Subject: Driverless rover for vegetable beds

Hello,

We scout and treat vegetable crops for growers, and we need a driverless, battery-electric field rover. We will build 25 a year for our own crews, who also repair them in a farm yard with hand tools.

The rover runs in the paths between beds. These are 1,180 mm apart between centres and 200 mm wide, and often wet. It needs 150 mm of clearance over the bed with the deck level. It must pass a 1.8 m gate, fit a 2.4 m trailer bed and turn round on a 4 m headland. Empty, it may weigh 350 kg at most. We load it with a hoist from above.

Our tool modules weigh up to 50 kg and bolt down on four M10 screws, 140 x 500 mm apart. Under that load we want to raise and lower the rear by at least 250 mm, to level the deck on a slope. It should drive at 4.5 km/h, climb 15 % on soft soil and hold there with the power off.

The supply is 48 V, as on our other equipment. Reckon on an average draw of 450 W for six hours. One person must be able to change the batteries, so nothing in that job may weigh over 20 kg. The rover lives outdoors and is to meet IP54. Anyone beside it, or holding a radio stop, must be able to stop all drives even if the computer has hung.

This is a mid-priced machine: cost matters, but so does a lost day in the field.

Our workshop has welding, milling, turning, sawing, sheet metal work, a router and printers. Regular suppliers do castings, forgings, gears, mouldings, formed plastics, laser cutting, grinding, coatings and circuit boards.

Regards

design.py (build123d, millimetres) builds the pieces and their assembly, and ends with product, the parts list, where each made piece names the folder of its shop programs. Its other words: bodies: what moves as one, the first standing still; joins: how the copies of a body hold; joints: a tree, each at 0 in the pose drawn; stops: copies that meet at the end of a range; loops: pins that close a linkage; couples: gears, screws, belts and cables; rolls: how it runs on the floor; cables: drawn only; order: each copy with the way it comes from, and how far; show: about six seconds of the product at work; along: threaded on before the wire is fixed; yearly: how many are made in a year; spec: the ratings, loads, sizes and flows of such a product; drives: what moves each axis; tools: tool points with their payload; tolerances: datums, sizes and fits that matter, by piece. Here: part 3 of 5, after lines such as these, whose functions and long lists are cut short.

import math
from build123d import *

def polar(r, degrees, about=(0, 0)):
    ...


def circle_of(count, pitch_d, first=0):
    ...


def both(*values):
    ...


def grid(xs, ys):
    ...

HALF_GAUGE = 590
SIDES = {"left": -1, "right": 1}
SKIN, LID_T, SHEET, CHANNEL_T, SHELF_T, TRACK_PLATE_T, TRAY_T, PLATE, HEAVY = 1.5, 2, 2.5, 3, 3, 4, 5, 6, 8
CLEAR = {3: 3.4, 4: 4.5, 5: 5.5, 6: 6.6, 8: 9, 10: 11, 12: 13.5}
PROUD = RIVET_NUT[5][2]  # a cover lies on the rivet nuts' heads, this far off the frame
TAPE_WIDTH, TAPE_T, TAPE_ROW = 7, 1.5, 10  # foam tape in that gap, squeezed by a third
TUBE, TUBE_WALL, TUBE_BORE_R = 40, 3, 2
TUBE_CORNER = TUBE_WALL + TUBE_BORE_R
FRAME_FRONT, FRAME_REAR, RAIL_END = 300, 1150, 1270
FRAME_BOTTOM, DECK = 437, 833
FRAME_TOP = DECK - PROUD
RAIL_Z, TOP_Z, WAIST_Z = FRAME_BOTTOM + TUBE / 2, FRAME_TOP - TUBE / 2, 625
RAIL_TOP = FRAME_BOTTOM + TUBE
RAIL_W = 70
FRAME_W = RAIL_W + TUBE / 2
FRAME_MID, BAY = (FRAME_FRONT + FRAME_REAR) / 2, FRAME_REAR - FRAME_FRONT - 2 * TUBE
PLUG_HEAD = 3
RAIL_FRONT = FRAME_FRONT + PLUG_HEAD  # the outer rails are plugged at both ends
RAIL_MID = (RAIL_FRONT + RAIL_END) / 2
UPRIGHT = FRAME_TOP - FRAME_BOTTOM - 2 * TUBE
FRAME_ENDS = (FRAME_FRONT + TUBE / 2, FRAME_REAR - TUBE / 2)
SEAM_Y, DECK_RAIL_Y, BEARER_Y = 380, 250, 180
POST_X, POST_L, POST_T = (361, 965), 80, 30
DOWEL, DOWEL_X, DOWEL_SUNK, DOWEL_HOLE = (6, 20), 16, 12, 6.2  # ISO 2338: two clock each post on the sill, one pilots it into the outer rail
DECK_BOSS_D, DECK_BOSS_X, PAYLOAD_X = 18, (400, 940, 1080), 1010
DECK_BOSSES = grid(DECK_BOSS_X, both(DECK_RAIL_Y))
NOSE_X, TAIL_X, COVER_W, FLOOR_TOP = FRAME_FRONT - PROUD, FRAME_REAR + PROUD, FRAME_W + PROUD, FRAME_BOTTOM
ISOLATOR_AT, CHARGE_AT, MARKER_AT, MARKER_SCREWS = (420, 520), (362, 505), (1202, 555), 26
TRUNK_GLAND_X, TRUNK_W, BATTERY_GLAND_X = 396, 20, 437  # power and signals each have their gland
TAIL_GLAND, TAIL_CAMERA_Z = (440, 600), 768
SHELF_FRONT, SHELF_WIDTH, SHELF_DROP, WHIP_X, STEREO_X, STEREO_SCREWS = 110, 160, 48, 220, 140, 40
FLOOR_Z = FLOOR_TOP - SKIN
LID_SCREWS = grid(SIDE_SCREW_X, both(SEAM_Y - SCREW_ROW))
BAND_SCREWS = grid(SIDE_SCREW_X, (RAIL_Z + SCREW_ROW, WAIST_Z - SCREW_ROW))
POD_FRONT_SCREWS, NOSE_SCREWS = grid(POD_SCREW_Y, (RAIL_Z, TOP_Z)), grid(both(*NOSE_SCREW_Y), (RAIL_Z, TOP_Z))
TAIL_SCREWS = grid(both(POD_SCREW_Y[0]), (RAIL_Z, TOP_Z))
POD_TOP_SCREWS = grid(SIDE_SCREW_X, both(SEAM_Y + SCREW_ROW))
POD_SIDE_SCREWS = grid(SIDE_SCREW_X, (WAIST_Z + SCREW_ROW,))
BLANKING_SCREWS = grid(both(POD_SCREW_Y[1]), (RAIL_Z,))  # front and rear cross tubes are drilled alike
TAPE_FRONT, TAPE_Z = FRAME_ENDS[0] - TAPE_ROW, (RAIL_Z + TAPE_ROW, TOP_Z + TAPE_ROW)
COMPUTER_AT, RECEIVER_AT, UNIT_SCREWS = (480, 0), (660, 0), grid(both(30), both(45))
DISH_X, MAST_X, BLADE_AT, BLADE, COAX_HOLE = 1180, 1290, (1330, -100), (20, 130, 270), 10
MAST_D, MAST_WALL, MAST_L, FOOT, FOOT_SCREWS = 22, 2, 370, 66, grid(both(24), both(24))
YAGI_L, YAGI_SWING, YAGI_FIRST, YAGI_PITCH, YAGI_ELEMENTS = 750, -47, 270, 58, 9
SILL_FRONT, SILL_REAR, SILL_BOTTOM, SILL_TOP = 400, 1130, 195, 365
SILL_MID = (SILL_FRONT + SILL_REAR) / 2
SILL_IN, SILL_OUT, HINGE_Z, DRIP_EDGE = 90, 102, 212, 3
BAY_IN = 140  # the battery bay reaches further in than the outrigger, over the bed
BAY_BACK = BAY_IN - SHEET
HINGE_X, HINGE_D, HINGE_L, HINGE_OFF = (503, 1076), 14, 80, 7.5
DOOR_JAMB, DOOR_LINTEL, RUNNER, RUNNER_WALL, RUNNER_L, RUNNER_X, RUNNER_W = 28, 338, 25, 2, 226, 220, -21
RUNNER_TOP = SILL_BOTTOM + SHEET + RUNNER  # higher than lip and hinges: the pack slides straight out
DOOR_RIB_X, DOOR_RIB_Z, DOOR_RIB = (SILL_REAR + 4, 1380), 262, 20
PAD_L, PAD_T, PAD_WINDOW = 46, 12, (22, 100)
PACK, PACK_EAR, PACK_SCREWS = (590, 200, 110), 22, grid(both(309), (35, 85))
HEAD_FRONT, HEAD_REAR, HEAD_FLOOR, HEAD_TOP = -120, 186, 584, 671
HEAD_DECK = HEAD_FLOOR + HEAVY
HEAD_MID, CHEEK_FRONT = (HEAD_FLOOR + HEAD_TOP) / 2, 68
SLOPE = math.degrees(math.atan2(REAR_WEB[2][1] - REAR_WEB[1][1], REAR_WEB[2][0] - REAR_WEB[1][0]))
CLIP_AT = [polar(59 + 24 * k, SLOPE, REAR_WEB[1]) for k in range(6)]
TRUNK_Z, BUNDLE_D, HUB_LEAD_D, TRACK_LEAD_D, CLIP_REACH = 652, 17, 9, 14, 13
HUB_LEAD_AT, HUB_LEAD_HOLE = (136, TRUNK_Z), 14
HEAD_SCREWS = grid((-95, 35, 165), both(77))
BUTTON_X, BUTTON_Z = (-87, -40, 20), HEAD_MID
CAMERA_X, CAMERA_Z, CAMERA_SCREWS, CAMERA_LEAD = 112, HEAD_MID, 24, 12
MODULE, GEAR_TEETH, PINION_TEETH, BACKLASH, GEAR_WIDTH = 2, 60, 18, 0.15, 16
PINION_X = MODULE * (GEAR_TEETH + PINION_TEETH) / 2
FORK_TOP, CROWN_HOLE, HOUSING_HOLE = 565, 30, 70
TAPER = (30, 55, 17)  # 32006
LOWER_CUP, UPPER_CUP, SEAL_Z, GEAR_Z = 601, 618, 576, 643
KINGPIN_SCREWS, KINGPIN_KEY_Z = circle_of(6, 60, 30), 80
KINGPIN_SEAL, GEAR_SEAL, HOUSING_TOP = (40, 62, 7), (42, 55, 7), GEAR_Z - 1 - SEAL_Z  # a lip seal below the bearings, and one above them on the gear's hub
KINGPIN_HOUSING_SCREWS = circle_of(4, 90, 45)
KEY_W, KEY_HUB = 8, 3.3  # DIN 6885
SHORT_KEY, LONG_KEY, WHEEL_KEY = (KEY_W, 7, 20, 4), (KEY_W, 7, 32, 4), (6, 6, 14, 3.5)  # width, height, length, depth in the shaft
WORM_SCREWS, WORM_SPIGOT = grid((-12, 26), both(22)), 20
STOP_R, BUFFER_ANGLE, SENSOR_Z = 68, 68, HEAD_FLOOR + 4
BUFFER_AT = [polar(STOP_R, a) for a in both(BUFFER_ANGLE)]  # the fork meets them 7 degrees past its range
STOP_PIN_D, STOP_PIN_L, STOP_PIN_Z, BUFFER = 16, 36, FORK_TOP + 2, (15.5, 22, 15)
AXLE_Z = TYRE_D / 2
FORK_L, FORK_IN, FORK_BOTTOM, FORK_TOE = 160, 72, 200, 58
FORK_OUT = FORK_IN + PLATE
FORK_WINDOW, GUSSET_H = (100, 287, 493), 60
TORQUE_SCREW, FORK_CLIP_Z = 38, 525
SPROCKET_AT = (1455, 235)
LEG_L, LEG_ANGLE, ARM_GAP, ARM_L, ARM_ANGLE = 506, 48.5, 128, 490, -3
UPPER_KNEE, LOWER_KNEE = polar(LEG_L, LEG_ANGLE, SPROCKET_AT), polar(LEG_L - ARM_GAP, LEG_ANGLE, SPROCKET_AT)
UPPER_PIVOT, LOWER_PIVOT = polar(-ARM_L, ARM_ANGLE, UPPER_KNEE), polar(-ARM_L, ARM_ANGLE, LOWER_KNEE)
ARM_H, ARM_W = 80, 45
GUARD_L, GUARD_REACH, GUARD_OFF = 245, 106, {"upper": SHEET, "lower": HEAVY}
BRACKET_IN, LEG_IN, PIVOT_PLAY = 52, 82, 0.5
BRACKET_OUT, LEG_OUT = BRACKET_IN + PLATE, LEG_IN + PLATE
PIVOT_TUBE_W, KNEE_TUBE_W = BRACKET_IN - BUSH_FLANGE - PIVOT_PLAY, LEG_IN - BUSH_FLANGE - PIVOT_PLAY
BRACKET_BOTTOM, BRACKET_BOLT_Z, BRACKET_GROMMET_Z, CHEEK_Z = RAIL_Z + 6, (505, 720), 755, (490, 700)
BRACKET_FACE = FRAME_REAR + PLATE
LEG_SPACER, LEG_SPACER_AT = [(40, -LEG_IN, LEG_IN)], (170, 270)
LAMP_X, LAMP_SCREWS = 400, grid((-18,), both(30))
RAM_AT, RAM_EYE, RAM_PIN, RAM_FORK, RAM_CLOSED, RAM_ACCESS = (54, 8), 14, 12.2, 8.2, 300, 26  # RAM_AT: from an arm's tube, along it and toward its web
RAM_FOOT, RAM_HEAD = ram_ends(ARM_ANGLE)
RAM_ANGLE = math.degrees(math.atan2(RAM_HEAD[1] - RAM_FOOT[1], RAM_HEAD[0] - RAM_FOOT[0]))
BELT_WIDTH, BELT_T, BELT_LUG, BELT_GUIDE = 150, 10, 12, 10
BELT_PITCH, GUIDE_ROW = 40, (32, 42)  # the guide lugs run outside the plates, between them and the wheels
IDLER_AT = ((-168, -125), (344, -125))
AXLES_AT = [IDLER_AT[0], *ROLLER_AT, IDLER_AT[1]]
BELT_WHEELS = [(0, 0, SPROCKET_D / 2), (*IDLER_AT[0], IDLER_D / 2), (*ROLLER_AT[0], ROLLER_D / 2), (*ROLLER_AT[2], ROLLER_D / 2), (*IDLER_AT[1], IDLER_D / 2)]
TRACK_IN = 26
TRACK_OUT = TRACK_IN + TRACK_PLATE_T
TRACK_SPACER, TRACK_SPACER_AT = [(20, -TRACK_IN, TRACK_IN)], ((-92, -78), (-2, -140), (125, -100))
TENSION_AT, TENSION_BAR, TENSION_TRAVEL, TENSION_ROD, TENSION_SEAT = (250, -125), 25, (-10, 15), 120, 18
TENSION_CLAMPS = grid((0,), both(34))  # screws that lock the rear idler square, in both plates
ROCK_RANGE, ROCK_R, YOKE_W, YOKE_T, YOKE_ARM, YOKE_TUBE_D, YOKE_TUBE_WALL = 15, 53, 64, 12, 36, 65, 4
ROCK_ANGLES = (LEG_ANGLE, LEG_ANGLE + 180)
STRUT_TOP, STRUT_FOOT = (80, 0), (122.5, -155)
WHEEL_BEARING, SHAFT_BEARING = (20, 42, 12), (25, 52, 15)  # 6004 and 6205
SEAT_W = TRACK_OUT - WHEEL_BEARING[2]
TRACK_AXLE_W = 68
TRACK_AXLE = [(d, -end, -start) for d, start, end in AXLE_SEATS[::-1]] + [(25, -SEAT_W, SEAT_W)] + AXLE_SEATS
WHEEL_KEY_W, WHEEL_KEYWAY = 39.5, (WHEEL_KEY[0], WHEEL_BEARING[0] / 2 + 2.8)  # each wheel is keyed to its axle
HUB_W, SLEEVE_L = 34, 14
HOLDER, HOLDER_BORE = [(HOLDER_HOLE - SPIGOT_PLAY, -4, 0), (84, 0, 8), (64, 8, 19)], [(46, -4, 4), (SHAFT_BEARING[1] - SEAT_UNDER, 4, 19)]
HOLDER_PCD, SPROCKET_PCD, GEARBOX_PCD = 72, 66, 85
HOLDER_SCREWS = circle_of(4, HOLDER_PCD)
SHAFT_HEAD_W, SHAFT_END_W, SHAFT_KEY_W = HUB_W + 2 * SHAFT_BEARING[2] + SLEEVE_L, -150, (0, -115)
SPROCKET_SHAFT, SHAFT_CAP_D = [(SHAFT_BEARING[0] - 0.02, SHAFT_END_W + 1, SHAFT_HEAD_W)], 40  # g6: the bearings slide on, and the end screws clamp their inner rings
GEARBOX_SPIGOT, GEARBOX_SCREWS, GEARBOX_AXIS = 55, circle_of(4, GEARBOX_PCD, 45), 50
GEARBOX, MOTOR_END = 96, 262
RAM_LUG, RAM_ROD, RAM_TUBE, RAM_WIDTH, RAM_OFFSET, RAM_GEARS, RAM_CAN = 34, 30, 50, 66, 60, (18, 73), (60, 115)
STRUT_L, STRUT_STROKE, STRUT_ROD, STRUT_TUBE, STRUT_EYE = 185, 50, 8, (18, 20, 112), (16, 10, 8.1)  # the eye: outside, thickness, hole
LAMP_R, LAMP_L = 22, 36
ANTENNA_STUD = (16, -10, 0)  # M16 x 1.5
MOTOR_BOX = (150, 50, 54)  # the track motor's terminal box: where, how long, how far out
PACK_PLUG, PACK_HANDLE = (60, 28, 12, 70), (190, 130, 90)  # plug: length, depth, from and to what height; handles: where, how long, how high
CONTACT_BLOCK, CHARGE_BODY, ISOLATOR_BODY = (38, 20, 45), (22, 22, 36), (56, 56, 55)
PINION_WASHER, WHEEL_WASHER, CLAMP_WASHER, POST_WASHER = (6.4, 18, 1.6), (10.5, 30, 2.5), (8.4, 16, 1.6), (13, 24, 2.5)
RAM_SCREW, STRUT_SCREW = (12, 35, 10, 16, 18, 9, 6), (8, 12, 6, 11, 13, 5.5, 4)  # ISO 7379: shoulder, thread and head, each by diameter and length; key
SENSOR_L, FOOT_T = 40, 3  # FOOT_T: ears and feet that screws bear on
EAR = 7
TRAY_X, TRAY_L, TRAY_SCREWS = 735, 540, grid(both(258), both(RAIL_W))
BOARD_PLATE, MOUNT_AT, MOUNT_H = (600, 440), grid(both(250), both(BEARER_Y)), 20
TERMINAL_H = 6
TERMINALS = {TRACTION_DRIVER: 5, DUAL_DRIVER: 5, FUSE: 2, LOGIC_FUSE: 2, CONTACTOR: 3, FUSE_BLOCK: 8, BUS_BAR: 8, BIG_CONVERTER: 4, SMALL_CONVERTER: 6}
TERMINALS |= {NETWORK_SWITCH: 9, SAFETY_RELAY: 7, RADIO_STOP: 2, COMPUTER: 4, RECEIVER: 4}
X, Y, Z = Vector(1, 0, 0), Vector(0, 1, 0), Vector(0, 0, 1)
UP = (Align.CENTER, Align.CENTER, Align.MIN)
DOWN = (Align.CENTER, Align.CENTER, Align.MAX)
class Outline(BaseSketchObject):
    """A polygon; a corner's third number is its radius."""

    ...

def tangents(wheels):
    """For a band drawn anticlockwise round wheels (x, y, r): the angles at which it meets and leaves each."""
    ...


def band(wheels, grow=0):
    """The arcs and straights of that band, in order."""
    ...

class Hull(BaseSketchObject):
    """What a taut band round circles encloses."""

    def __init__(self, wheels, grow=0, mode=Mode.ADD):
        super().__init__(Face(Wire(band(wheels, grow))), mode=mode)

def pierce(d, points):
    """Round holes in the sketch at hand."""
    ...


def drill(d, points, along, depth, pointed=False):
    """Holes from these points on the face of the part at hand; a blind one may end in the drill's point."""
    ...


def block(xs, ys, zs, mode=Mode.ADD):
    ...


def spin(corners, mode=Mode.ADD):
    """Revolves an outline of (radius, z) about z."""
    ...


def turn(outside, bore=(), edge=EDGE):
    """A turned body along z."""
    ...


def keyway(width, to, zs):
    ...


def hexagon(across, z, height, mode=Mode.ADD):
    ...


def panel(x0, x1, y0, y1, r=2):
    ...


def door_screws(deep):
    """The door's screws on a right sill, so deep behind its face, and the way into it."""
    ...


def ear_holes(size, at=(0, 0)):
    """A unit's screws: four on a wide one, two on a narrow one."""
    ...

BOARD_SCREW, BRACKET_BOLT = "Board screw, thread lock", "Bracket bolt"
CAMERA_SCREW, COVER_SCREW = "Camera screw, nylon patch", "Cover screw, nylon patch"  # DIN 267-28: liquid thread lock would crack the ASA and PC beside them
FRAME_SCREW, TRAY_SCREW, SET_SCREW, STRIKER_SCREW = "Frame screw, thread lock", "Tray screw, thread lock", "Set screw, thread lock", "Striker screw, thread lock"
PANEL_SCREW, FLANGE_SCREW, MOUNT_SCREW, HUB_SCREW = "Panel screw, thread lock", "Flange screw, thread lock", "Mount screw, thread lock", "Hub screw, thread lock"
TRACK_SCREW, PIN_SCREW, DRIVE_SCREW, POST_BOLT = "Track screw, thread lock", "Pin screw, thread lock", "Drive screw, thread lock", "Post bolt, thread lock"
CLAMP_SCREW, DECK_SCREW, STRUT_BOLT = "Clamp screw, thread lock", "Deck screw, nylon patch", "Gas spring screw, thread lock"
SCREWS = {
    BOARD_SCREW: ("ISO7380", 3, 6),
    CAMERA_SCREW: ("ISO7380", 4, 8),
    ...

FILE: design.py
def make_track_motor():
    """From its flange, about the hollow output shaft; the motor lies along +x."""
    with BuildPart() as motor:
        with BuildSketch():
            RectangleRounded(110, 110, 22)
        extrude(amount=GEARBOX)
        turn([(GEARBOX_SPIGOT - 0.05, -4, 0)])
        with BuildSketch(Plane.XY.offset(GEARBOX_AXIS)):
            Outline([(50, 0), (50, 43), (190, 43), (190, 40), (194, 40), (194, 43), (236, 43, 4), (236, 30), (MOTOR_END, 30, 5), (MOTOR_END, 0)])
        revolve(axis=Axis((0, 0, GEARBOX_AXIS), (1, 0, 0)))
        block([MOTOR_BOX[0] + x for x in both(MOTOR_BOX[1] / 2)], both(MOTOR_BOX[2]), (GEARBOX_AXIS - 20, GEARBOX_AXIS + 20))  # a terminal box to either side
        drill(8, GEARBOX_SCREWS, (0, 0, 1), 14)
        drill(50.1, [(0, 0, -4)], (0, 0, 1), GEARBOX + 4)
        spin([(0, 10), (30.1, 10), (30.1, 30), (0, 30)], Mode.SUBTRACT)
    return motor.part


def make_track_motor_output():
    nose, seat = HUB_W + SHAFT_BEARING[2] + 2 * SLEEVE_L - LEG_OUT, -SHAFT_END_W - LEG_OUT
    with BuildPart() as output:
        turn([(32, nose, -4), (50, -4, 10.1), (60, 10.1, 29.9), (50, 29.9, GEARBOX)], [(SHAFT_BEARING[0], nose, seat), (44, seat, GEARBOX)])
        keyway(KEY_W, SHAFT_BEARING[0] / 2 + KEY_HUB, (nose, seat))
    return output.part


def make_lift_actuator():
    """From its rear pin, which lies along y; the rod points to +z and the motor lies at -x."""
    (base, top), (can_d, can_l) = RAM_GEARS, RAM_CAN
    with BuildPart() as actuator:
        with BuildSketch(Plane.XY.offset(base)):
            with Locations((-RAM_OFFSET / 2, 0)):
                SlotCenterToCenter(RAM_OFFSET, RAM_WIDTH)
        extrude(amount=top - base)
        turn([(RAM_TUBE, top, RAM_CLOSED - 52), (RAM_TUBE + 2, RAM_CLOSED - 52, RAM_CLOSED - 40)], edge=0)
        with Locations((-RAM_OFFSET, 0, top)):
            Cylinder(can_d / 2, can_l, align=UP)
        with BuildSketch(Plane.XZ):
            Outline([(-16, -16, 16), (16, -16, 16), (16, base), (-16, base)])
            pierce(RAM_PIN, [(0, 0)])
        extrude(amount=RAM_LUG / 2, both=True)
        block(both(20), both(RAM_FORK / 2), (-20, base), Mode.SUBTRACT)
        drill(RAM_ROD + 0.3, [(0, 0, top - 2)], (0, 0, 1), RAM_CLOSED)
    return actuator.part


def make_lift_rod():
    """From its pin."""
    with BuildPart() as rod:
        turn([(RAM_ROD, RAM_GEARS[1] - RAM_CLOSED, -26), (RAM_LUG + 3, -26, 15)])
        for s in (-1, 1):
            block(both(20), (s * RAM_LUG / 2, s * 20), (-26, 20), Mode.SUBTRACT)
        drill(RAM_PIN, [(0, -20, 0)], (0, 1, 0), 40)
        block(both(20), both(RAM_FORK / 2), (-RAM_GEARS[0], 20), Mode.SUBTRACT)
    return rod.part


def strut_eye():
    """About its pin, which lies along y; the neck points to +z."""
    outside, thick, hole = STRUT_EYE
    with BuildSketch(Plane.XZ) as eye:
        Circle(outside / 2)
        Rectangle(0.8 * outside, STRUT_TUBE[1], align=(Align.CENTER, Align.MIN))
        pierce(hole, [(0, 0)])
    extrude(eye.sketch, thick / 2, both=True)


def make_gas_spring_tube():
    with BuildPart() as tube:
        strut_eye()
        turn([STRUT_TUBE], edge=2)
        drill(STRUT_ROD + 0.2, [(0, 0, STRUT_TUBE[1] + 6)], (0, 0, 1), STRUT_L)
    return tube.part


def make_gas_spring_rod():
    with BuildPart() as rod:
        strut_eye()
        turn([(STRUT_ROD, STRUT_TUBE[1], STRUT_L - STRUT_STROKE - STRUT_TUBE[1] - 8)], edge=0)
    return rod.part


BELT_PITCH_LINE = band(BELT_WHEELS, BELT_T / 2)
BELT_LENGTH = sum(e.length for e in BELT_PITCH_LINE)
BELT_LINKS = round(BELT_LENGTH / BELT_PITCH)
SPROCKET_PHASE = sum(tangents(BELT_WHEELS)[0]) / 2


def belt_stations(first):
    """Places along the pitch line, x along it and y inward, counted from the middle of the sprocket's arc."""
    places = []
    for k in range(BELT_LINKS):
        s, edges = (BELT_PITCH_LINE[0].length / 2 + (k + first) * BELT_LENGTH / BELT_LINKS) % BELT_LENGTH, iter(BELT_PITCH_LINE)
        while s > (edge := next(edges)).length:
            s -= edge.length
        places.append(Plane(edge @ (s / edge.length), x_dir=edge % (s / edge.length), z_dir=(0, 0, 1)).location)
    return places


def make_belt():
    inner = BELT_T / 2
    with BuildPart() as belt:
        with BuildSketch():
            Hull(BELT_WHEELS, BELT_T)
            with Locations(*belt_stations(0.5)):
                Outline([(-9, 0), (-6, -inner - BELT_LUG), (6, -inner - BELT_LUG), (9, 0)])
            Hull(BELT_WHEELS, mode=Mode.SUBTRACT)
        extrude(amount=BELT_WIDTH / 2, both=True)
        with BuildSketch(Plane.XY.offset(-GUIDE_ROW[1]), Plane.XY.offset(GUIDE_ROW[0])):  # two rows of guide lugs
            with Locations(*belt_stations(0.5)):
                Outline([(-9, 0), (9, 0), (5, inner + BELT_GUIDE), (-5, inner + BELT_GUIDE)])
        extrude(amount=GUIDE_ROW[1] - GUIDE_ROW[0])
        with BuildSketch():  # windows for the sprocket's teeth
            with Locations(*belt_stations(0)):
                Rectangle(20, 2 * BELT_T)
        extrude(amount=7, both=True, mode=Mode.SUBTRACT)
    return belt.part


def make_battery():
    """From the middle of its bottom rear edge; the ears lie on the sill's back wall."""
    length, deep, high = PACK
    with BuildPart() as pack:
        block(both(length / 2), (0, deep), (0, high))
        fillet(pack.edges(), 5)
        block(both(length / 2 + PACK_EAR), (0, 6), (20, high - 10))
        drill(CLEAR[6], [(x, 0, z) for x, z in PACK_SCREWS], (0, 1, 0), 6)
        block(both(PACK_PLUG[0] / 2), (deep, deep + PACK_PLUG[1]), PACK_PLUG[2:])  # the sealed plug, with its leads forward
        with BuildSketch(Plane.XY.offset(PACK_HANDLE[2])):
            with Locations(*grid(both(PACK_HANDLE[0]), (deep,))):
                RectangleRounded(PACK_HANDLE[1], 60, 14)
                RectangleRounded(PACK_HANDLE[1] - 12, 48, 8, mode=Mode.SUBTRACT)
        extrude(amount=6, both=True)
    return pack.part


def make_camera():
    """From the wall, with y up: a base, an arm and a hanging pan and tilt head."""
    reach = 72
    with BuildPart() as camera:
        with BuildSketch():
            RectangleRounded(56, 68, 10)
        extrude(amount=12)
        with BuildSketch():
            with Locations((0, 8)):
                RectangleRounded(40, 32, 10)
        extrude(amount=reach)
        with BuildSketch(Plane.XY.offset(reach)):
            Outline([(0, 28), (38, 28, 20), (38, -24), (33, -24), (33, -72, 32), (0, -72)])
        revolve(axis=Axis((0, 0, reach), (0, 1, 0)))
        drill(26, [(0, -42, reach + 28)], (0, 0, 1), 10)  # lens
        drill(4, [(0, y, 0) for y in both(CAMERA_SCREWS)], (0, 0, 1), 9)
    return camera.part


def make_stereo_camera():
    with BuildPart() as camera:
        with BuildSketch(Plane.YZ):
            panel(-65, 65, 0, 40, 10)
        extrude(amount=22, both=True)
        drill(18, [(-22, y, 20) for y in both(42)], (1, 0, 0), 3)
        drill(4, [(0, y, 0) for y in both(STEREO_SCREWS)], (0, 0, 1), 8)
    return camera.part


def make_operator(front):
    """What a 22 mm panel device shows, with its thread behind the panel's face."""
    with BuildPart() as operator:
        spin([(0, -13), (11, -13), (11, 0), *front])
    return operator.part


def make_contact_block(wide, high, deep):
    """Ring nut and contacts, from the panel's back."""
    with BuildPart() as contacts:
        Cylinder(14.5, 6, align=UP)
        Cylinder(13, 14, align=UP)
        block(both(wide / 2), both(high / 2), (14, deep))
        drill(22, [(0, 0, 0)], (0, 0, 1), 13)
    return contacts.part


def make_isolator():
    """From the panel's back; its threaded neck and key stand out through the panel."""
    with BuildPart() as isolator:
        Box(*ISOLATOR_BODY, align=DOWN)
        turn([(22, 0, 14), (12, 14, 18)])
        block(both(3), both(10), (18, 34))
    return isolator.part


def make_isolator_bezel():
    with BuildPart() as bezel:
        spin([(11, 0), (25, 0), (25, 6, 2), (17, 11, 3), (11, 11)])
    return bezel.part


def make_tube_plug():
    with BuildPart() as plug:
        with BuildSketch():
            RectangleRounded(TUBE, TUBE, TUBE_CORNER)
        extrude(amount=PLUG_HEAD)
        with BuildSketch():
            RectangleRounded(TUBE - 2 * TUBE_WALL + 0.08, TUBE - 2 * TUBE_WALL + 0.08, 3)
            RectangleRounded(TUBE - 4 * TUBE_WALL, TUBE - 4 * TUBE_WALL, 2, mode=Mode.SUBTRACT)
        extrude(amount=-14)
    return plug.part


def make_home_sensor():
    with BuildPart() as sensor:
        turn([(12, -13, 32), (9, 32, SENSOR_L)])
    return sensor.part


def make_side_marker():
    with BuildPart() as marker:
        with BuildSketch():
            SlotOverall(80, 26, rotation=90)
        extrude(amount=14)
        fillet(marker.edges().group_by(Axis.Z)[-1], 5)
        drill(4, [(0, y, 0) for y in both(MARKER_SCREWS)], (0, 0, 1), 9)
    return marker.part


def make_lamp_housing():
    with BuildPart() as lamp:
        block((-26, 20), both(38), (0, FOOT_T))
        with BuildSketch(Plane.XY.offset(LAMP_R + 2)):
            Outline([(-10, 0), (-10, LAMP_R, 12), (LAMP_L, LAMP_R), (LAMP_L, 0)])
        revolve(axis=Axis((0, 0, LAMP_R + 2), (1, 0, 0)))
        drill(CLEAR[5], LAMP_SCREWS, (0, 0, 1), FOOT_T)
    return lamp.part


def make_lamp_lens():
    with BuildPart() as lens:
        spin([(0, 0), (LAMP_R, 0), (LAMP_R, 20, 8), (0, 20)])
    return lens.part


def make_whip_antenna():
    with BuildPart() as antenna:
        turn([ANTENNA_STUD, (30, 0, 30), (18, 30, 275), (36, 275, 350), (12, 350, 412)])
    return antenna.part


def make_blade_antenna():
    thick, wide, high = BLADE
    with BuildPart() as antenna:
        with BuildSketch(Plane.YZ):
            Outline([(-wide / 2, 8, 12), (wide / 2, 8, 12), (0.4 * wide, high, 45), (-0.4 * wide, high, 45)])
        extrude(amount=thick / 2, both=True)
        fillet(antenna.edges().filter_by(Axis.X, reverse=True), 6)
        turn([ANTENNA_STUD, (30, 0, 30)])
    return antenna.part


def make_satellite_antenna():
    with BuildPart() as dish:
        spin([(0, 0), (20, 0), (20, 16), (68, 26), (68, 34, 3), (40, 46, 60), (0, 48)])
        drill(15.9, [(0, 0, 0)], (0, 0, 1), 18)
    return dish.part


def make_antenna_bolt():
    with BuildPart() as bolt:
        turn([(15.9, -19, 0)])
        hexagon(23.8, 0, 10)
    return bolt.part


def make_yagi():
    """From the top of the mast, on which its socket sits."""
    with BuildPart() as yagi:
        turn([(32, -36, 14)])
        with Locations(Plane((0, 0, 6), z_dir=(1, 0, 0))):
            Cylinder(7, YAGI_L, align=UP)
        with Locations(*[(YAGI_FIRST + YAGI_PITCH * k, 0, 6) for k in range(1, YAGI_ELEMENTS)]):
            Cylinder(2.5, 66)
        with Locations((YAGI_FIRST, 0, 6)):
            Cylinder(4, 100)
        Cylinder(3, 70, align=UP)
        drill(MAST_D + 0.2, [(0, 0, 0)], (0, 0, -1), 36)
        drill(6, [(0, 0, -18)], (-1, 0, 0), 16)
    return yagi.part


def make_set_screw():
    with BuildPart() as screw:
        turn([(6, -6, 0)])
        hexagon(3, 0, -2.3, Mode.SUBTRACT)
    return screw.part


def terminal_spots(size, count):
    """A row along a unit's longer side."""
    length, width, _ = size
    row = [(k - (count - 1) / 2) * (max(length, width) - 18) / (count - 1) for k in range(count)]
    return [(a, 0) if length > width else (0, a) for a in row]


def unit_case(size, count):
    length, width, high = size
    with BuildSketch() as plan:
        RectangleRounded(length, width, 4)
    extrude(plan.sketch, high - TERMINAL_H)
    with Locations(*terminal_spots(size, count)):
        Cylinder(6, high, align=UP)
    for s in (-1, 1) if width > 100 else ():  # cooling fins
        for k in range(int(length / 16) - 1):
            block((s * (14 + 8 * k), s * (17 + 8 * k)), both(width / 2), (high / 2, high), Mode.SUBTRACT)


def make_unit(size):
    """A cased electric unit on a base with ears, terminals on top."""
    with BuildPart() as unit:
        unit_case(size, TERMINALS[size])
        block(both(size[0] / 2 + 2 * EAR), both(size[1] / 2 - 4), (0, FOOT_T))
        drill(CLEAR[5], ear_holes(size), (0, 0, 1), FOOT_T)
    return unit.part


def make_deck_unit(size):
    """The same, screwed from below."""
    with BuildPart() as unit:
        unit_case(size, TERMINALS[size])
        drill(5, UNIT_SCREWS, (0, 0, 1), 11)
    return unit.part


# ---------------------------------------------------------------- where each copy sits, in the order of assembly

PLACES, BODIES, JOINS, KNOWN = {}, {"frame": []}, [], {}


def aim(at, z=Z, x=None):
    return Plane(Vector(at), x_dir=x, z_dir=z).location


def join(kind, firsts, seconds):
    """Joins copies pair by pair, or each of the first to one second."""
    JOINS.extend([a, b, kind] for a, b in zip(firsts, seconds * len(firsts) if len(seconds) == 1 else seconds))


class Bench:
    """What is built in one place, step by step."""

    def __init__(self, name, body="frame"):
        self.name, self.body, self.steps = name, body, []

    def copies(self, piece, places, body=None):
        names = []
        for at in places:
            PLACES.setdefault(piece, []).append(at)
            names.append(f"{piece}-{len(PLACES[piece])}")
        BODIES.setdefault(body or self.body, []).extend(names)
        return names

    def step(self, names, way=None, travel=60, **how):
        self.steps.append({"put": names, **({"from": list(way), "travel": travel} if way is not None else how)})
        return names

    def put(self, piece, places, way=None, travel=60, body=None, **how):
        return self.step(self.copies(piece, places, body), way, travel, **how)

    def screw(self, piece, points, way, body=None, then=None):
        """then: the way on, for a screw that lies deep inside."""
        places, travel = [aim(p, way) for p in points], SCREWS[piece][2] + 2
        if then is not None:
            return self.put(piece, places, body=body, path=[list(way * (travel + TUBE)), list(then)])
        return self.put(piece, places, way, travel, body)

    def unit(self, first, second, at, way, travel, bodies=(None, None)):
        """The two parts of one bought unit."""
        return self.step(self.copies(first, [at], bodies[0]) + self.copies(second, [at], bodies[1]), way, travel)

    def take(self, other, way=None, travel=60, **how):
        self.steps.append({"group": other.name, "steps": other.steps})
        self.step(["@" + other.name], way, travel, **how)

    def grommet(self, piece, points, way, wall, row=None):
        join("press", self.put(piece, [aim(p, way, row) for p in points], way, 14), wall)

    def rivet_nuts(self, points, way, walls, piece="Rivet nut"):
        # Set from one side: the neck folds and nips the wall
        join("crimp", self.put(piece, [aim(p, way) for p in points], way, 16), walls)

    def clinch_nuts(self, points, way, sheet, piece="Clinch nut"):
        join("press", self.put(piece, [aim(p, way) for p in points], way, 6), sheet)

    def gland(self, piece, points, way, row=Y):
        self.put(piece, [aim(p, way, row) for p in points], way, 12)
        self.put("Gland nut", [aim(Vector(p) - way * SKIN, -way) for p in points], -way, 12)

    def device(self, front, back, at, way, t=SKIN):
        """A button, switch or socket in a 22 mm hole; its back is brought down behind the wall."""
        self.put(front, [aim(at, way, X)], way, 16)
        self.put(back, [aim(at - way * t, -way, X)], path=[list(-way * 30), [5, 0, 0], [0, 0, 80]])

    def camera(self, at, way, t, then=None):
        self.put("Camera", [aim(at, way, Z.cross(way))], way, 10)
        self.screw(CAMERA_SCREW, [at - way * t + Z * dz for dz in both(CAMERA_SCREWS)], -way, then=then)

    def units(self, table, origin):
        for piece, size, at in table:
            self.put(piece, [Pos(origin + Vector(at))], Z, 20)
        self.screw(PANEL_SCREW, [origin + Vector(*p, FOOT_T) for _, size, at in table for p in ear_holes(size, at)], Z)


class Side:
    """One side's running gear: points by x, w and z, and the direction outward."""

    def __init__(self, name):
        self.name, self.sign = name, SIDES[name]
        self.out, self.middle = Y * self.sign, Vector(0, self.sign * HALF_GAUGE, 0)

    def __call__(self, x, w, z):
        return self.middle + Vector(x, self.sign * w, z)

    def at(self, xz, w=0):
        return self(xz[0], w, xz[1])

    def head(self, xy, z):
        """Both heads are alike inside, not mirrored."""
        return self.middle + Vector(*xy, z)

    def flat(self, xz, w=0, angle=0):
        """For a plate that stands along the rover."""
        return Pos(self.at(xz, w)) * Rot(90, 0, 0) * Rot(0, 0, angle)

    def across(self, xz, w=0, way=1, angle=0):
        """For a round piece whose z points outward, or inward."""
        return aim(self.at(xz, w), self.out * way, heading(angle))

    def of(self, body):
        return f"{self.name} {body}"


def heading(degrees):
    x, z = polar(1, degrees)
    return Vector(x, 0, z)


def on_track(xz):
    return (SPROCKET_AT[0] + xz[0], SPROCKET_AT[1] + xz[1])

def frame_weldment():
    """MIG welded in a fixture."""
    bench = Bench("frame weldment")
    ends, rails = FRAME_ENDS, both(HALF_GAUGE + RAIL_W)
    crosswise = lambda z: [Pos(ends[0], 0, z) * Rot(0, 0, 90), Pos(ends[1], 0, z) * Rot(0, 0, -90)]
    outer = bench.put("Outer rail", [Pos(RAIL_MID, rails[0], RAIL_Z)])
    lower = bench.put("Lower cross tube", crosswise(RAIL_Z), Z)
    outer = outer + bench.put("Outer rail", [Pos(RAIL_MID, rails[1], RAIL_Z)], Z)
    inner = bench.put("Inner rail", [Pos(FRAME_MID, y, RAIL_Z) for y in both(HALF_GAUGE - RAIL_W)], Z)
    inner = inner + bench.put("Bearer", [Pos(FRAME_MID, y, RAIL_Z) for y in both(BEARER_Y)], Z)
    standing = lambda x, ys: [aim((x, y, RAIL_TOP + UPRIGHT / 2), X, Z) for y in ys]
    front = bench.put("Front upright", standing(ends[0], rails + both(SEAM_Y)), Z)
    rear = bench.put("Rear upright", standing(ends[1], rails + both(HALF_GAUGE - RAIL_W)), Z)
    for z in BRACKET_BOLT_Z:
        join("weld", bench.put("Crush tube", [aim((ends[1], y, z), X) for y in rails + both(HALF_GAUGE - RAIL_W)], X), rear)
    waist = bench.put("Seam rail", [aim((FRAME_MID, y, WAIST_Z), Y * math.copysign(1, y), X) for y in rails], Z)
    upper = bench.put("Upper cross tube", crosswise(TOP_Z), Z)
    top = bench.put("Seam rail", [Pos(FRAME_MID, y, TOP_Z) for y in both(SEAM_Y)], Z)
    deck_rails = bench.put("Deck rail", [Pos(FRAME_MID, y, TOP_Z) for y in both(DECK_RAIL_Y)], Z)
    join("weld", deck_rails, bench.put("Deck beam", [Pos(PAYLOAD_X, 0, TOP_Z) * Rot(0, 0, 90)], Z))
    join("weld", bench.put("Deck boss", [Pos(*p, DECK) for p in DECK_BOSSES], Z), [deck_rails[y > 0] for _, y in DECK_BOSSES])
    for uprights, low, high in zip((front, rear), lower, upper):
        join("weld", outer + inner + uprights[2:], [low])
        join("weld", uprights[:2] * 2, outer + waist)
        join("weld", uprights + top + deck_rails, [high])
    KNOWN["tubes"] = (outer, inner[:2], inner[2:], lower, upper, waist, top)
    KNOWN["bracket seat"] = [[rear[k], rear[k + 2], lower[1], upper[1]] for k in range(2)]
    return bench


def dressed_frame():
    """Rivet nuts, plugs and foam tape go on after painting."""
    bench = Bench("frame with nuts and tape")
    bench.take(frame_weldment())
    outer, inner, bearers, lower, upper, waist, top = KNOWN["tubes"]
    for x, way in ((RAIL_FRONT, -X), (RAIL_END, X)):
        join("press", bench.put("Tube plug", [aim((x, y, RAIL_Z), way, Y) for y in both(HALF_GAUGE + RAIL_W)], way, 20), outer)
    tray_x = [TRAY_X + x for x, w in TRAY_SCREWS if w > 0]
    for k, side in enumerate(BOTH_SIDES):
        for tubes, w in ((outer, RAIL_W), (inner, -RAIL_W)):
            bench.rivet_nuts([side(x, w, RAIL_TOP) for x in tray_x], Z, [tubes[k]])
        bench.rivet_nuts([(FRAME_MID + x, y, RAIL_TOP) for x, y in MOUNT_AT if y * side.sign > 0], Z, [bearers[k]], "Large rivet nut")
        bench.rivet_nuts([side.at(p, FRAME_W) for p in BAND_SCREWS + POD_SIDE_SCREWS], side.out, [(outer if z < RAIL_TOP else waist)[k] for _, z in BAND_SCREWS + POD_SIDE_SCREWS])
        bench.rivet_nuts([(x, y, FRAME_TOP) for x, y in LID_SCREWS + POD_TOP_SCREWS if y * side.sign > 0], Z, [top[k]])
        join("glue", bench.put("Side tape", [aim(side(0, FRAME_W + TAPE_T * (side.sign > 0), 0), -Y, X)], side.out, 10), [waist[k]])
        join("glue", bench.put("Corner pad", [aim(side(x, FRAME_W - SKIN, TOP_Z), side.out, X) for x in FRAME_ENDS], side.out, 10), upper)
    pod_fronts = [(s * y, z) for y, z in POD_FRONT_SCREWS for s in (-1, 1)]
    for k, (x, way, spots) in enumerate(((FRAME_FRONT, -X, NOSE_SCREWS + pod_fronts), (FRAME_REAR, X, TAIL_SCREWS + BLANKING_SCREWS))):
        bench.rivet_nuts([(x, y, z) for y, z in spots], way, [(lower if z < RAIL_TOP else upper)[k] for _, z in spots])
    bench.screw(FRAME_SCREW, [(TAIL_X, y, z) for y, z in BLANKING_SCREWS], X)
    join("glue", bench.put("Deck tape", [Pos(0, 0, FRAME_TOP)], Z, 10), top[:1])
    join("glue", bench.put("Nose tape", [aim((FRAME_FRONT - TAPE_T, 0, 0), X, Y)], -X, 10), upper[:1])
    for z, tubes in zip(TAPE_Z, (lower, upper)):
        join("glue", bench.put("Tail tape", [aim((FRAME_REAR, y, z), X, Y) for y in both(TAIL_GLAND[0])], X, 10), tubes[1:])
    return bench


def hinge_places(side, away):
    """Each half lies on its own sheet, with the tip of its section pointing from the seam."""
    return [aim(side(x, SILL_OUT + HINGE_OFF, HINGE_Z), side.out + away, -X) for x in HINGE_X]


def sill_weldment(side):
    """MIG welded, with closed seams: battery bay, outrigger and steering head."""
    bench, lid, out = Bench(side.of("sill weldment")), Bench(side.of("sill top")), side.out
    sill = bench.put("Sill", [aim(side(SILL_MID, 0, 0), Z, X * side.sign)])
    bench.clinch_nuts([side(SILL_MID + x, -BAY_IN, RUNNER_TOP + z) for x, z in PACK_SCREWS], -out, sill, "Large clinch nut")
    join("weld", bench.put("Pack runner", [aim(side(SILL_MID + x, RUNNER_W, RUNNER_TOP - RUNNER / 2), Z, Y) for x in both(RUNNER_X)], Z, 180), sill)
    ends = bench.put("Sill end", [aim(side(x, 0, 0), X * side.sign, out) for x in (SILL_FRONT + SHEET / 2, SILL_REAR - SHEET / 2)], Z, 180)
    frame = KNOWN[side.of("door frame")] = bench.put("Door frame", [aim(side(SILL_MID, 0, 0), Z, X * side.sign)], Z, 180)
    top = lid.put("Sill top", [aim(side(0, 0, SILL_TOP - SHEET / 2), Z * side.sign, X)])
    join("weld", lid.put("Post pad", [Pos(side(x, 0, SILL_TOP - SHEET - PAD_T)) for x in POST_X], -Z), top)
    bench.take(lid, Z)
    webs = bench.put("Front web", [Pos(side.middle)], -X) + bench.put("Rear web", [Pos(side.middle)], Z)
    cheeks = [bench.put(piece, [side.flat((0, 0), s * (SILL_IN - SHEET / 2))], out * s)[0] for piece, s in (("Inner cheek", -1), ("Outer cheek", 1))]
    plate = bench.put("Head plate", [Pos(side(0, 0, HEAD_FLOOR))], Z, 100)
    wall = bench.put("Head wall", [aim(side(0, 0, HEAD_MID), Z * side.sign, X)], -X, 200)
    rim = bench.put("Head rim", [Pos(side(0, 0, HEAD_TOP))], Z, 10)
    KNOWN[side.of("stop pins")] = bench.put("Stop pin", [Pos(side.head(p, STOP_PIN_Z)) for p in BUFFER_AT], -Z, 30)
    KNOWN[side.of("walls")] = (top, webs[1:], cheeks[:1], rim)
    join("weld", KNOWN[side.of("stop pins")], plate)
    pins = bench.put("Hinge pin", hinge_places(side, Z), out)
    join("weld", ends + top + pins + frame + webs[:1], sill)
    join("weld", ends + top, frame)
    join("weld", ends + webs[1:], top)
    join("weld", cheeks, ends[:1])
    join("weld", webs + wall, plate)
    join("weld", webs[1:] + wall, rim)
    for cheek in cheeks:
        join("weld", webs + plate + top + wall + rim, [cheek])
    return bench


def kingpin_cartridge(side):
    bench, fork = Bench(side.of("kingpin cartridge")), side.of("fork")
    housing = bench.put("Kingpin housing", [Pos(side(0, 0, SEAL_Z))])
    lower = bench.unit("Taper bearing cup", "Taper bearing cone", aim(side(0, 0, LOWER_CUP), -Z), -Z, 30, (None, fork))
    seal = bench.put("Kingpin seal", [Pos(side(0, 0, SEAL_Z))], -Z, 12)
    kingpin = bench.put("Kingpin", [Pos(side(0, 0, FORK_TOP))], -Z, 100, fork)
    upper = bench.unit("Taper bearing cup", "Taper bearing cone", aim(side(0, 0, UPPER_CUP)), Z, 60, (None, fork))
    bench.put("Short key", [aim(side(TAPER[0] / 2 - SHORT_KEY[3], 0, FORK_TOP + KINGPIN_KEY_Z), X, Z)], body=fork, path=[[5, 0, 0], [0, 0, 50]])
    seal = seal + bench.put("Gear seal", [aim(side(0, 0, SEAL_Z + HOUSING_TOP), -Z)], Z, 40)
    join("press", [lower[0], upper[0]] + seal, housing)
    join("press", [lower[1]], kingpin)
    return bench


def post_with_dowels(side, x, w):
    bench = Bench(side.of(f"post {x} {'outer' if w > 0 else 'inner'}"))
    post = bench.put("Post", [Pos(side(x, w, SILL_TOP))])
    join("press", bench.put("Dowel", [aim(side(x + dx, w, SILL_TOP + DOWEL_SUNK), -Z) for dx in both(DOWEL_X)], -Z, 14), post)
    if w > 0:
        join("press", bench.put("Dowel", [Pos(side(x + DOWEL_X, w, FLOOR_Z - DOWEL_SUNK))], Z, 14), post)
    return bench


def outrigger(side):
    bench, head, fork, pinion = Bench(side.of("outrigger")), side.head, side.of("fork"), side.of("pinion")
    bench.take(sill_weldment(side))
    sill_top, rear_web, inner_cheek, rim = KNOWN[side.of("walls")]
    bench.grommet("Sill grommet", [side(BATTERY_GLAND_X, 0, SILL_TOP)], Z, sill_top, side.out)
    for piece, w in (("Power grommet", -TRUNK_W), ("Signal grommet", TRUNK_W)):
        bench.grommet(piece, [side(HEAD_REAR, w, TRUNK_Z)], X, rear_web, side.out)
    bench.grommet("Lead grommet", [side.at(HUB_LEAD_AT, -SILL_IN)], -side.out, inner_cheek)
    bench.camera(side(CAMERA_X, SILL_IN, CAMERA_Z), side.out, SHEET, Z * 100)
    bench.camera(side(HEAD_FRONT, 0, CAMERA_Z), -X, SHEET, Z * 100)
    for front, back, x in zip(("Start button", "Reset button", "Stop button"), ("Contact block", "Contact block", "Stop contacts"), BUTTON_X):
        bench.device(front, back, side(x, SILL_IN, BUTTON_Z), side.out, SHEET)
    bench.rivet_nuts([head(p, HEAD_TOP) for p in HEAD_SCREWS], Z, rim)
    off = heading(SLOPE - 90)
    clips = [side.at(p) for p in CLIP_AT]
    bench.rivet_nuts(clips, off, rear_web)
    bench.put("Harness clip", [aim(p + off * PROUD, off, -heading(SLOPE)) for p in clips], off, 20)
    bench.screw(FRAME_SCREW, [p + off * (PROUD + FOOT_T) for p in clips], off)
    join("press", bench.put("Steering buffer", [Pos(head(p, STOP_PIN_Z + 1)) for p in BUFFER_AT], -Z, 20), KNOWN[side.of("stop pins")])
    bench.put("Home sensor", [Pos(head((-STOP_R, 0), SENSOR_Z))], Z, 20)
    bench.put("Sensor nut", [Pos(head((-STOP_R, 0), HEAD_DECK))], Z, 45)
    bench.take(kingpin_cartridge(side), -Z, 100)
    bench.screw(DRIVE_SCREW, [head(p, HEAD_DECK) for p in KINGPIN_HOUSING_SCREWS], Z)
    motor, mesh = Pos(head((PINION_X, 0), HEAD_DECK)), Rot(0, 0, 180 / PINION_TEETH)
    KNOWN[side.of("steering motor")] = bench.step(bench.copies("Steering motor", [motor]) + bench.copies("Steering motor shaft", [motor * mesh], pinion), Z, 100)
    bench.screw(HUB_SCREW, [head((PINION_X + x, y), HEAD_FLOOR) for x, y in WORM_SCREWS], -Z)
    gears = bench.put("Steering gear", [Pos(side(0, 0, GEAR_Z))], Z, 40, fork)
    bench.put("Kingpin nut", [Pos(side(0, 0, GEAR_Z + GEAR_WIDTH))], Z, 14, fork)
    KNOWN[side.of("gears")] = bench.put("Steering pinion", [Pos(side(PINION_X, 0, GEAR_Z)) * mesh], Z, 24, pinion) + gears
    bench.put("Pinion washer", [Pos(side(PINION_X, 0, GEAR_Z + GEAR_WIDTH))], Z, 10, pinion)
    bench.screw(HUB_SCREW, [side(PINION_X, 0, GEAR_Z + GEAR_WIDTH + PINION_WASHER[2])], Z, pinion)
    # The head's leads are laid along its floor, under the gears, before the lid goes on
    join("glue", bench.put("Head tape", [Pos(side(0, 0, HEAD_TOP))], Z, 10), rim)
    bench.put("Head lid", [Pos(side(0, 0, HEAD_TOP + PROUD))], Z, 10)
    bench.screw(FRAME_SCREW, [head(p, HEAD_TOP + PROUD + SHELF_T) for p in HEAD_SCREWS], Z)
    for x, w in grid(POST_X, both(RAIL_W)):
        bench.take(post_with_dowels(side, x, w), Z, 12)
    return bench


def front_wheel(rover, side):
    fork, wheel, axle = Bench(side.of("fork weldment"), side.of("fork")), Bench(side.of("wheel and tyre"), side.of("wheel")), (0, AXLE_Z)
    crown = fork.put("Fork crown", [Pos(side(0, 0, FORK_TOP))])
    gussets = fork.put("Fork gusset", [aim(side(x, 0, FORK_TOP - HEAVY - GUSSET_H / 2), X, Y) for x in both(FORK_L / 2 - 5)], -Z)
    join("weld", gussets, crown)
    for s in (-1, 1):
        join("weld", crown + gussets, fork.put("Fork leg", [side.flat(axle, s * (FORK_IN + PLATE / 2))], side.out * s))
    fork.screw(STRIKER_SCREW, [side(-STOP_R, 0, FORK_TOP)], Z)  # its head trips the home sensor and meets the buffers
    fork.put("Lead clip", [aim(side(0, -FORK_OUT, FORK_CLIP_Z), -side.out, Z * side.sign)], -side.out, 14)
    fork.screw(PANEL_SCREW, [side(0, -FORK_OUT - FOOT_T, FORK_CLIP_Z)], -side.out)
    rover.take(fork, -Z, 20)
    rover.screw(DRIVE_SCREW, [side.head(p, FORK_TOP - HEAVY) for p in KINGPIN_SCREWS], -Z, fork.body)
    motor = KNOWN[side.of("hub motor")] = wheel.unit("Hub motor stator", "Hub motor wheel", side.across(axle), None, 0, (fork.body, None))
    KNOWN[side.of("tyre")] = wheel.put("Tyre", [side.across(axle)], in_place="opened")
    join("press", KNOWN[side.of("tyre")], motor[1:])
    rover.take(wheel, -Z, 280)
    for s in (-1, 1):
        way, face = side.out * s, s * (FORK_OUT + TRACK_PLATE_T)
        rover.put("Torque arm", [side.flat(axle, s * (FORK_OUT + TRACK_PLATE_T / 2))], way, 24, fork.body)
        rover.screw(MOUNT_SCREW, [side(0, face, AXLE_Z + TORQUE_SCREW)], way, fork.body)
        rover.put("Axle nut", [side.across(axle, face, s)], way, 20, fork.body)


def battery_bay(rover, side):
    frame, place = KNOWN[side.of("door frame")], lambda p: side(p.X, p.Y, p.Z)
    (heads, into), (nuts, _) = door_screws(0), door_screws(SHEET)
    off = side.middle - place(into)
    rover.rivet_nuts(map(place, nuts), off, frame)
    join("glue", rover.put("Door tape", [aim(side(SILL_MID, 0, 0), Z, X * side.sign)], side.out, 20), frame)
    rover.put("Battery", [aim(side(SILL_MID, -BAY_BACK, RUNNER_TOP), Z, X * side.sign)], side.out, 270)
    rover.screw(MOUNT_SCREW, [side(SILL_MID + x, 6 - BAY_BACK, RUNNER_TOP + z) for x, z in PACK_SCREWS], side.out, then=side.out * 230)
    door = Bench(side.of("door"))
    leaf = door.put(f"{side.name.title()} door", [Pos(side.middle)])
    join("weld", door.put("Door rib", [aim(side(0, SILL_OUT - SKIN, DOOR_RIB_Z), Z * side.sign, X)], -side.out), leaf)
    join("weld", door.put("Hinge socket", hinge_places(side, -Z), side.out), leaf)
    rover.take(door, turn={"at": list(side(0, SILL_OUT + HINGE_OFF, HINGE_Z)), "axis": list(Z.cross(side.out)), "angle": 90}, path=[[26, 0, 0], list(side.out * 40)])
    rover.screw(FRAME_SCREW, map(place, heads), off)


def bracket_weldment(side):
    bench = Bench(side.of("bracket"))
    plate = KNOWN[side.of("bracket plate")] = bench.put("Bracket plate", [aim(side(FRAME_REAR + PLATE / 2, 0, 0), X * side.sign, side.out)])
    join("weld", bench.put("Bracket cheek", [side.flat((0, 0), w) for w in both(BRACKET_IN + PLATE / 2)], X), plate)
    return bench


def lift_arm(side, which, pivot, knee):
    bench, weldment = Bench(side.of(f"{which} arm with bushes"), side.of(f"{which} arm")), Bench(side.of(f"{which} arm weldment"), side.of(f"{which} arm"))
    upper = which == "upper"
    channel = weldment.put(f"{which.title()} arm", [aim(side.at(pivot), heading(ARM_ANGLE + (90 if upper else -90)), heading(ARM_ANGLE))])
    eye_end, inward, to_web = (pivot, ARM_ANGLE, 90) if upper else (knee, ARM_ANGLE + 180, -90)
    tab = weldment.put("Arm tab", [aim(side.at(eye_end), -Y, heading(inward))], -heading(ARM_ANGLE + to_web), 70)
    tubes = weldment.put("Pivot tube", [side.across(pivot)], side.out, 110) + weldment.put("Knee tube", [side.across(knee)], side.out, 140)
    join("weld", tubes + tab, channel)
    join("weld", tab, tubes[:1] if upper else tubes[1:])
    for s in (-1, 1):
        on_flank = lambda off: [aim(side.at(eye_end, s * (ARM_W + off)), -Y, heading(inward))]
        strip = weldment.put(f"{which.title()} guard strip", on_flank(GUARD_OFF[which] / 2), side.out * s, 20)
        join("weld", strip, channel)
        join("weld", weldment.put("Arm guard", on_flank(GUARD_OFF[which] + SKIN / 2), side.out * s, 20), strip)
    up = heading(ARM_ANGLE + 90)
    seat = aim(side.at(pivot), up, heading(ARM_ANGLE)) * Pos(LAMP_X, 0, ARM_H / 2)
    if upper:
        weldment.clinch_nuts([(seat * Pos(x, y, -CHANNEL_T)).position for x, y in LAMP_SCREWS], -up, channel)
    bench.take(weldment)
    for s in (-1, 1):
        join("press", bench.put("Pivot bush", [side.across(pivot, s * PIVOT_TUBE_W, s), side.across(knee, s * KNEE_TUBE_W, s)], side.out * s, 20), tubes)
    if upper:
        lens = bench.copies("Amber lamp lens" if side.sign < 0 else "Red lamp lens", [seat * aim((LAMP_L, 0, LAMP_R + 2), X)])
        bench.step(bench.copies("Lamp housing", [seat]) + lens, up, 20)
        bench.screw(PANEL_SCREW, [(seat * Pos(x, y, FOOT_T)).position for x, y in LAMP_SCREWS], up)
    return bench


def pin_caps(bench, side, piece, pivot, w, body):
    for s in (-1, 1):
        bench.put(piece, [side.across(pivot, s * w, s)], side.out * s, 10, body)
        bench.screw(PIN_SCREW, [side.at(pivot, s * (w + PLATE))], side.out * s, body)


def ram_pin(rover, side, at, body):
    rover.put("Actuator pin", [side.across(at, RAM_SCREW[1] / 2)], side.out, 90, body)
    rover.put("Actuator pin nut", [side.across(at, -RAM_SCREW[1] / 2, -1)], -side.out, 45, body)


def linkage(rover, side):
    bracket = Bench(side.of("bracket with tape"))
    bracket.take(bracket_weldment(side))
    plate = KNOWN[side.of("bracket plate")]
    join("glue", bracket.put("Seam tape", [aim(side(FRAME_REAR + TAPE_WIDTH / 2, -FRAME_W - TAPE_T * (side.sign < 0), 0), -Y, X)], -side.out, 10), plate)
    rover.take(bracket, X, 140)
    join("glue", KNOWN["bracket seat"][side.sign > 0], plate)  # bedded in polyurethane sealant
    bolts = grid(both(RAIL_W), BRACKET_BOLT_Z)
    rover.screw(BRACKET_BOLT, [side(BRACKET_FACE, w, z) for w, z in bolts], X)
    rover.put("Bracket nut", [aim(side(FRAME_REAR - TUBE, w, z), -X) for w, z in bolts], -X, 20)
    rover.grommet("Bracket grommet", [side(BRACKET_FACE, 0, BRACKET_GROMMET_Z)], X, plate, Z)
    for which, pivot, knee in (("lower", LOWER_PIVOT, LOWER_KNEE), ("upper", UPPER_PIVOT, UPPER_KNEE)):
        rover.take(lift_arm(side, which, pivot, knee), *((X, 160) if which == "lower" else (Z, 140)))
        rover.put("Pivot pin", [side.across(pivot)], side.out, 130)
        pin_caps(rover, side, "Pin cap", pivot, BRACKET_OUT, "frame")
        if which == "lower":
            along, up = heading(RAM_ANGLE), heading(RAM_ANGLE + 90)
            parts = rover.copies("Lift actuator", [aim(side.at(RAM_FOOT), along, up)], side.of("actuator")) + rover.copies("Lift actuator rod", [aim(side.at(RAM_HEAD), along, up)], side.of("rod"))
            KNOWN[side.of("actuator")] = rover.step(parts, up, 160)
        ram_pin(rover, side, RAM_HEAD if which == "lower" else RAM_FOOT, side.of(f"{which} arm"))


def track_axle(side, k):
    """A housing with its two bearings and live axle."""
    bench, at, axle = Bench(side.of(f"axle cartridge {k + 1}"), side.of("track")), on_track(AXLES_AT[k]), side.of(f"axle {k + 1}")
    housing = bench.put("Tension housing" if AXLES_AT[k] == IDLER_AT[1] else "Axle housing", [side.across(at)])
    shaft = bench.put("Track axle", [side.across(at)], side.out, 110, axle)
    for s in (-1, 1):
        rings = bench.unit("Wheel bearing outer ring", "Wheel bearing inner ring", side.across(at, s * SEAT_W, s), side.out * s, 55, (None, axle))
        join("press", rings, housing + shaft)
    if AXLES_AT[k] == IDLER_AT[1]:
        bar = side.at(on_track(TENSION_AT))
        bench.put("Tension rod", [aim(side.at(at) - X * (TENSION_SEAT + TENSION_ROD), -X)], -X, 26)
        bench.put("Tension nut", [aim(bar + X * TENSION_BAR / 2, X)], -X, 70)
        bench.put("Tension block", [aim(bar, side.out, X)], -X, 60)
        bench.put("Tension nut", [aim(bar - X * TENSION_BAR / 2, -X)], -X, 36)
    return bench


def shaft_bearing(side, name, body, w, way, angle=0):
    """A holder whose flange seats at w and looks that way, with its bearing."""
    bench = Bench(side.of(name), side.of(body))
    seat = side.across(SPROCKET_AT, w, way, angle)
    holder = bench.put("Bearing holder", [seat])
    rings = bench.unit("Shaft bearing outer ring", "Shaft bearing inner ring", seat * Pos(0, 0, HOLDER_BORE[1][1]), side.out * way, 18, (None, side.of("sprocket")))
    join("press", rings[:1], holder)
    return bench


def track_cheek(side, s):
    bench, way = Bench(side.of(f"track cheek {'outer' if s > 0 else 'inner'}"), side.of("track")), side.out * s
    KNOWN[side.of("track plate"), s] = bench.put("Track plate", [side.flat(SPROCKET_AT, s * (TRACK_IN + TRACK_PLATE_T / 2))])
    bench.take(shaft_bearing(side, f"track bearing {'outer' if s > 0 else 'inner'}", "track", s * TRACK_OUT, s), way, 12)
    bench.screw(FLANGE_SCREW, [side.at(on_track(p), s * TRACK_IN) for p in HOLDER_SCREWS], -way)
    return bench


def track_unit(side):
    """Stacked on the sprocket shaft, from its outer end inward."""
    bench, sprocket, inward, turning = Bench(side.of("track unit"), side.of("track")), Bench(side.of("sprocket and hub"), side.of("sprocket")), -side.out, side.of("sprocket")
    ties = [on_track(p) for p in (*TRACK_SPACER_AT, TENSION_AT)]
    sleeve = lambda s, k=0: [side.across(SPROCKET_AT, s * (HUB_W + SHAFT_BEARING[2] + k * SLEEVE_L), s)]
    phase = SPROCKET_PHASE
    bench.put("Sprocket shaft", [side.across(SPROCKET_AT, angle=phase)], body=turning)
    bench.put("Wheel washer", [side.across(SPROCKET_AT, SHAFT_HEAD_W)], side.out, 10, turning)
    bench.screw(PIN_SCREW, [side.at(SPROCKET_AT, SHAFT_HEAD_W + WHEEL_WASHER[2])], side.out, turning)
    key = lambda w: [aim(side.at(polar(SPROCKET_SHAFT[0][0] / 2 - LONG_KEY[3], phase, SPROCKET_AT), w), heading(phase), Y)]
    bench.take(shaft_bearing(side, "leg bearing", "leg", LEG_IN, -1, LEG_ANGLE + 45), inward, 250)
    bench.put("Shaft sleeve", sleeve(1), inward, 240, turning)
    bench.take(track_cheek(side, 1), inward, 200)
    bench.put("Long key", key(SHAFT_KEY_W[0]), heading(phase), 10, turning)
    sprocket.put("Sprocket hub", [side.across(SPROCKET_AT, angle=phase)])
    KNOWN[turning] = sprocket.put("Sprocket", [side.flat(SPROCKET_AT, 0, phase)], inward, 30)
    sprocket.screw(HUB_SCREW, [side.at(on_track(p), -HEAVY / 2) for p in circle_of(6, SPROCKET_PCD, 30 + phase)], inward)
    bench.take(sprocket, inward, 180)
    for k in range(len(AXLES_AT)):
        bench.take(track_axle(side, k), inward, 110)
    bench.put("Track spacer", [side.across(p) for p in ties[:-1]], inward)
    bench.put("Strut pin", [side.across(on_track(STRUT_FOOT))], inward)
    bench.put("Pin cap", [side.across(on_track(STRUT_FOOT), TRACK_OUT)], side.out, 10)
    bench.screw(PIN_SCREW, [side.at(on_track(STRUT_FOOT), TRACK_OUT + PLATE)], side.out)
    bench.screw(TRACK_SCREW, [side.at(p, TRACK_OUT) for p in ties], side.out)
    bench.take(track_cheek(side, -1), inward, 140)
    bench.screw(TRACK_SCREW, [side.at(p, -TRACK_OUT) for p in ties], inward)
    for s in (-1, 1):
        clamps = [side.at(on_track(IDLER_AT[1]), s * TRACK_OUT) + Z * z for _, z in TENSION_CLAMPS]
        bench.put("Clamp washer", [aim(p, side.out * s) for p in clamps], side.out * s, 10)
        bench.screw(CLAMP_SCREW, [p + side.out * (s * CLAMP_WASHER[2]) for p in clamps], side.out * s)
    for k in range(2):
        bench.put("Shaft sleeve", sleeve(-1, k), inward, 120, turning)
    bench.put("Long key", key(SHAFT_KEY_W[1]), heading(phase), 10, turning)
    for k, at in enumerate(map(on_track, AXLES_AT)):
        axle = side.of(f"axle {k + 1}")
        for s in (-1, 1):
            bench.put("Wheel key", [aim(side.at(at, s * WHEEL_KEY_W) + X * (TRACK_AXLE[0][0] / 2 - WHEEL_KEY[3]), X, Y)], X, 8, axle)
            KNOWN[axle] = bench.put("Idler" if AXLES_AT[k] in IDLER_AT else "Roller", [side.across(at, s * TRACK_OUT, s)], side.out * s, 45, axle)
            bench.put("Wheel washer", [side.across(at, s * TRACK_AXLE_W, s)], side.out * s, 10, axle)
            bench.screw(PIN_SCREW, [side.at(at, s * (TRACK_AXLE_W + WHEEL_WASHER[2]))], side.out * s, axle)
    KNOWN[side.of("belt")] = bench.put("Track belt", [side.flat(SPROCKET_AT)], in_place="wound")
    return bench


def inner_leg_weldment(side):
    """The yoke's two pins stop the track's rocking."""
    bench, out = Bench(side.of("inner leg weldment"), side.of("leg")), side.out
    plate = bench.put("Inner leg", [side.flat(SPROCKET_AT, -LEG_IN - PLATE / 2, LEG_ANGLE)])
    tube = bench.put("Yoke tube", [side.across(SPROCKET_AT, -LEG_IN)], out, 10)
    yoke = bench.put("Yoke", [side.flat(SPROCKET_AT, YOKE_T / 2 - YOKE_W)], out, 10)
    KNOWN[side.of("rock pins")] = bench.put("Yoke pin", [side.across(polar(ROCK_R, a, SPROCKET_AT), -YOKE_W) for a in ROCK_ANGLES], out, 14)
    join("weld", plate + yoke, tube)
    join("weld", KNOWN[side.of("rock pins")], yoke)
    return bench


def strut_way():
    return heading(math.degrees(math.atan2(STRUT_FOOT[1] - STRUT_TOP[1], STRUT_FOOT[0] - STRUT_TOP[0])))


def gas_spring(leg, side):
    """Rod down; it goes on with the track rocked to its tail stop, where it is nearly out."""
    (top, foot), face = (on_track(p) for p in (STRUT_TOP, STRUT_FOOT)), -YOKE_W - STRUT_SCREW[1]
    eye = lambda at, way: [aim(side.at(at, (face - YOKE_W) / 2), way, way.cross(Y))]
    leg.step(leg.copies("Gas spring tube", eye(top, strut_way()), side.of("gas spring")) + leg.copies("Gas spring rod", eye(foot, -strut_way()), side.of("gas spring rod")), -side.out, 40)
    for at, body in ((top, "leg"), (foot, "track")):
        leg.put(STRUT_BOLT, [side.across(at, face, -1)], -side.out, 26, side.of(body))


def leg_and_track(rover, side):
    leg, out, body = Bench(side.of("leg and track"), side.of("leg")), side.out, side.of("leg")
    spacers = [polar(s, LEG_ANGLE, SPROCKET_AT) for s in LEG_SPACER_AT]
    round_shaft = lambda pitch_d: [on_track(p) for p in circle_of(4, pitch_d, LEG_ANGLE + 45)]
    leg.take(inner_leg_weldment(side))
    leg.put("Leg spacer", [side.across(p) for p in spacers], out, 20)
    leg.screw(PIN_SCREW, [side.at(p, -LEG_OUT) for p in spacers], -out)
    case = leg.copies("Track motor", [side.across(SPROCKET_AT, -LEG_OUT, -1, LEG_ANGLE)])
    KNOWN[side.of("track motor")] = leg.step(case + leg.copies("Track motor output", [side.across(SPROCKET_AT, -LEG_OUT, -1, SPROCKET_PHASE)], side.of("sprocket")), -out, 20)
    leg.screw(TRACK_SCREW, [side.at(p, -LEG_IN) for p in round_shaft(GEARBOX_PCD)], out)
    leg.take(track_unit(side), out, 260)
    gas_spring(leg, side)
    leg.put("Shaft cap", [side.across(SPROCKET_AT, SHAFT_END_W, -1)], -out, 45, side.of("sprocket"))
    leg.screw(PIN_SCREW, [side.at(SPROCKET_AT, SHAFT_END_W - HEAVY)], -out, side.of("sprocket"))
    leg.put("Outer leg", [side.flat(SPROCKET_AT, LEG_IN + PLATE / 2, LEG_ANGLE)], out, 30)
    leg.screw(FLANGE_SCREW, [side.at(p, LEG_OUT) for p in round_shaft(HOLDER_PCD)], out)
    leg.screw(PIN_SCREW, [side.at(p, LEG_OUT) for p in spacers], out)
    rover.take(leg, X, 500)
    rover.put("Knee pin", [side.across(p) for p in (LOWER_KNEE, UPPER_KNEE)], out, 190, body)
    pin_caps(rover, side, "Pin cap", LOWER_KNEE, LEG_OUT, body)
    pin_caps(rover, side, "Knee cap", UPPER_KNEE, LEG_OUT, body)
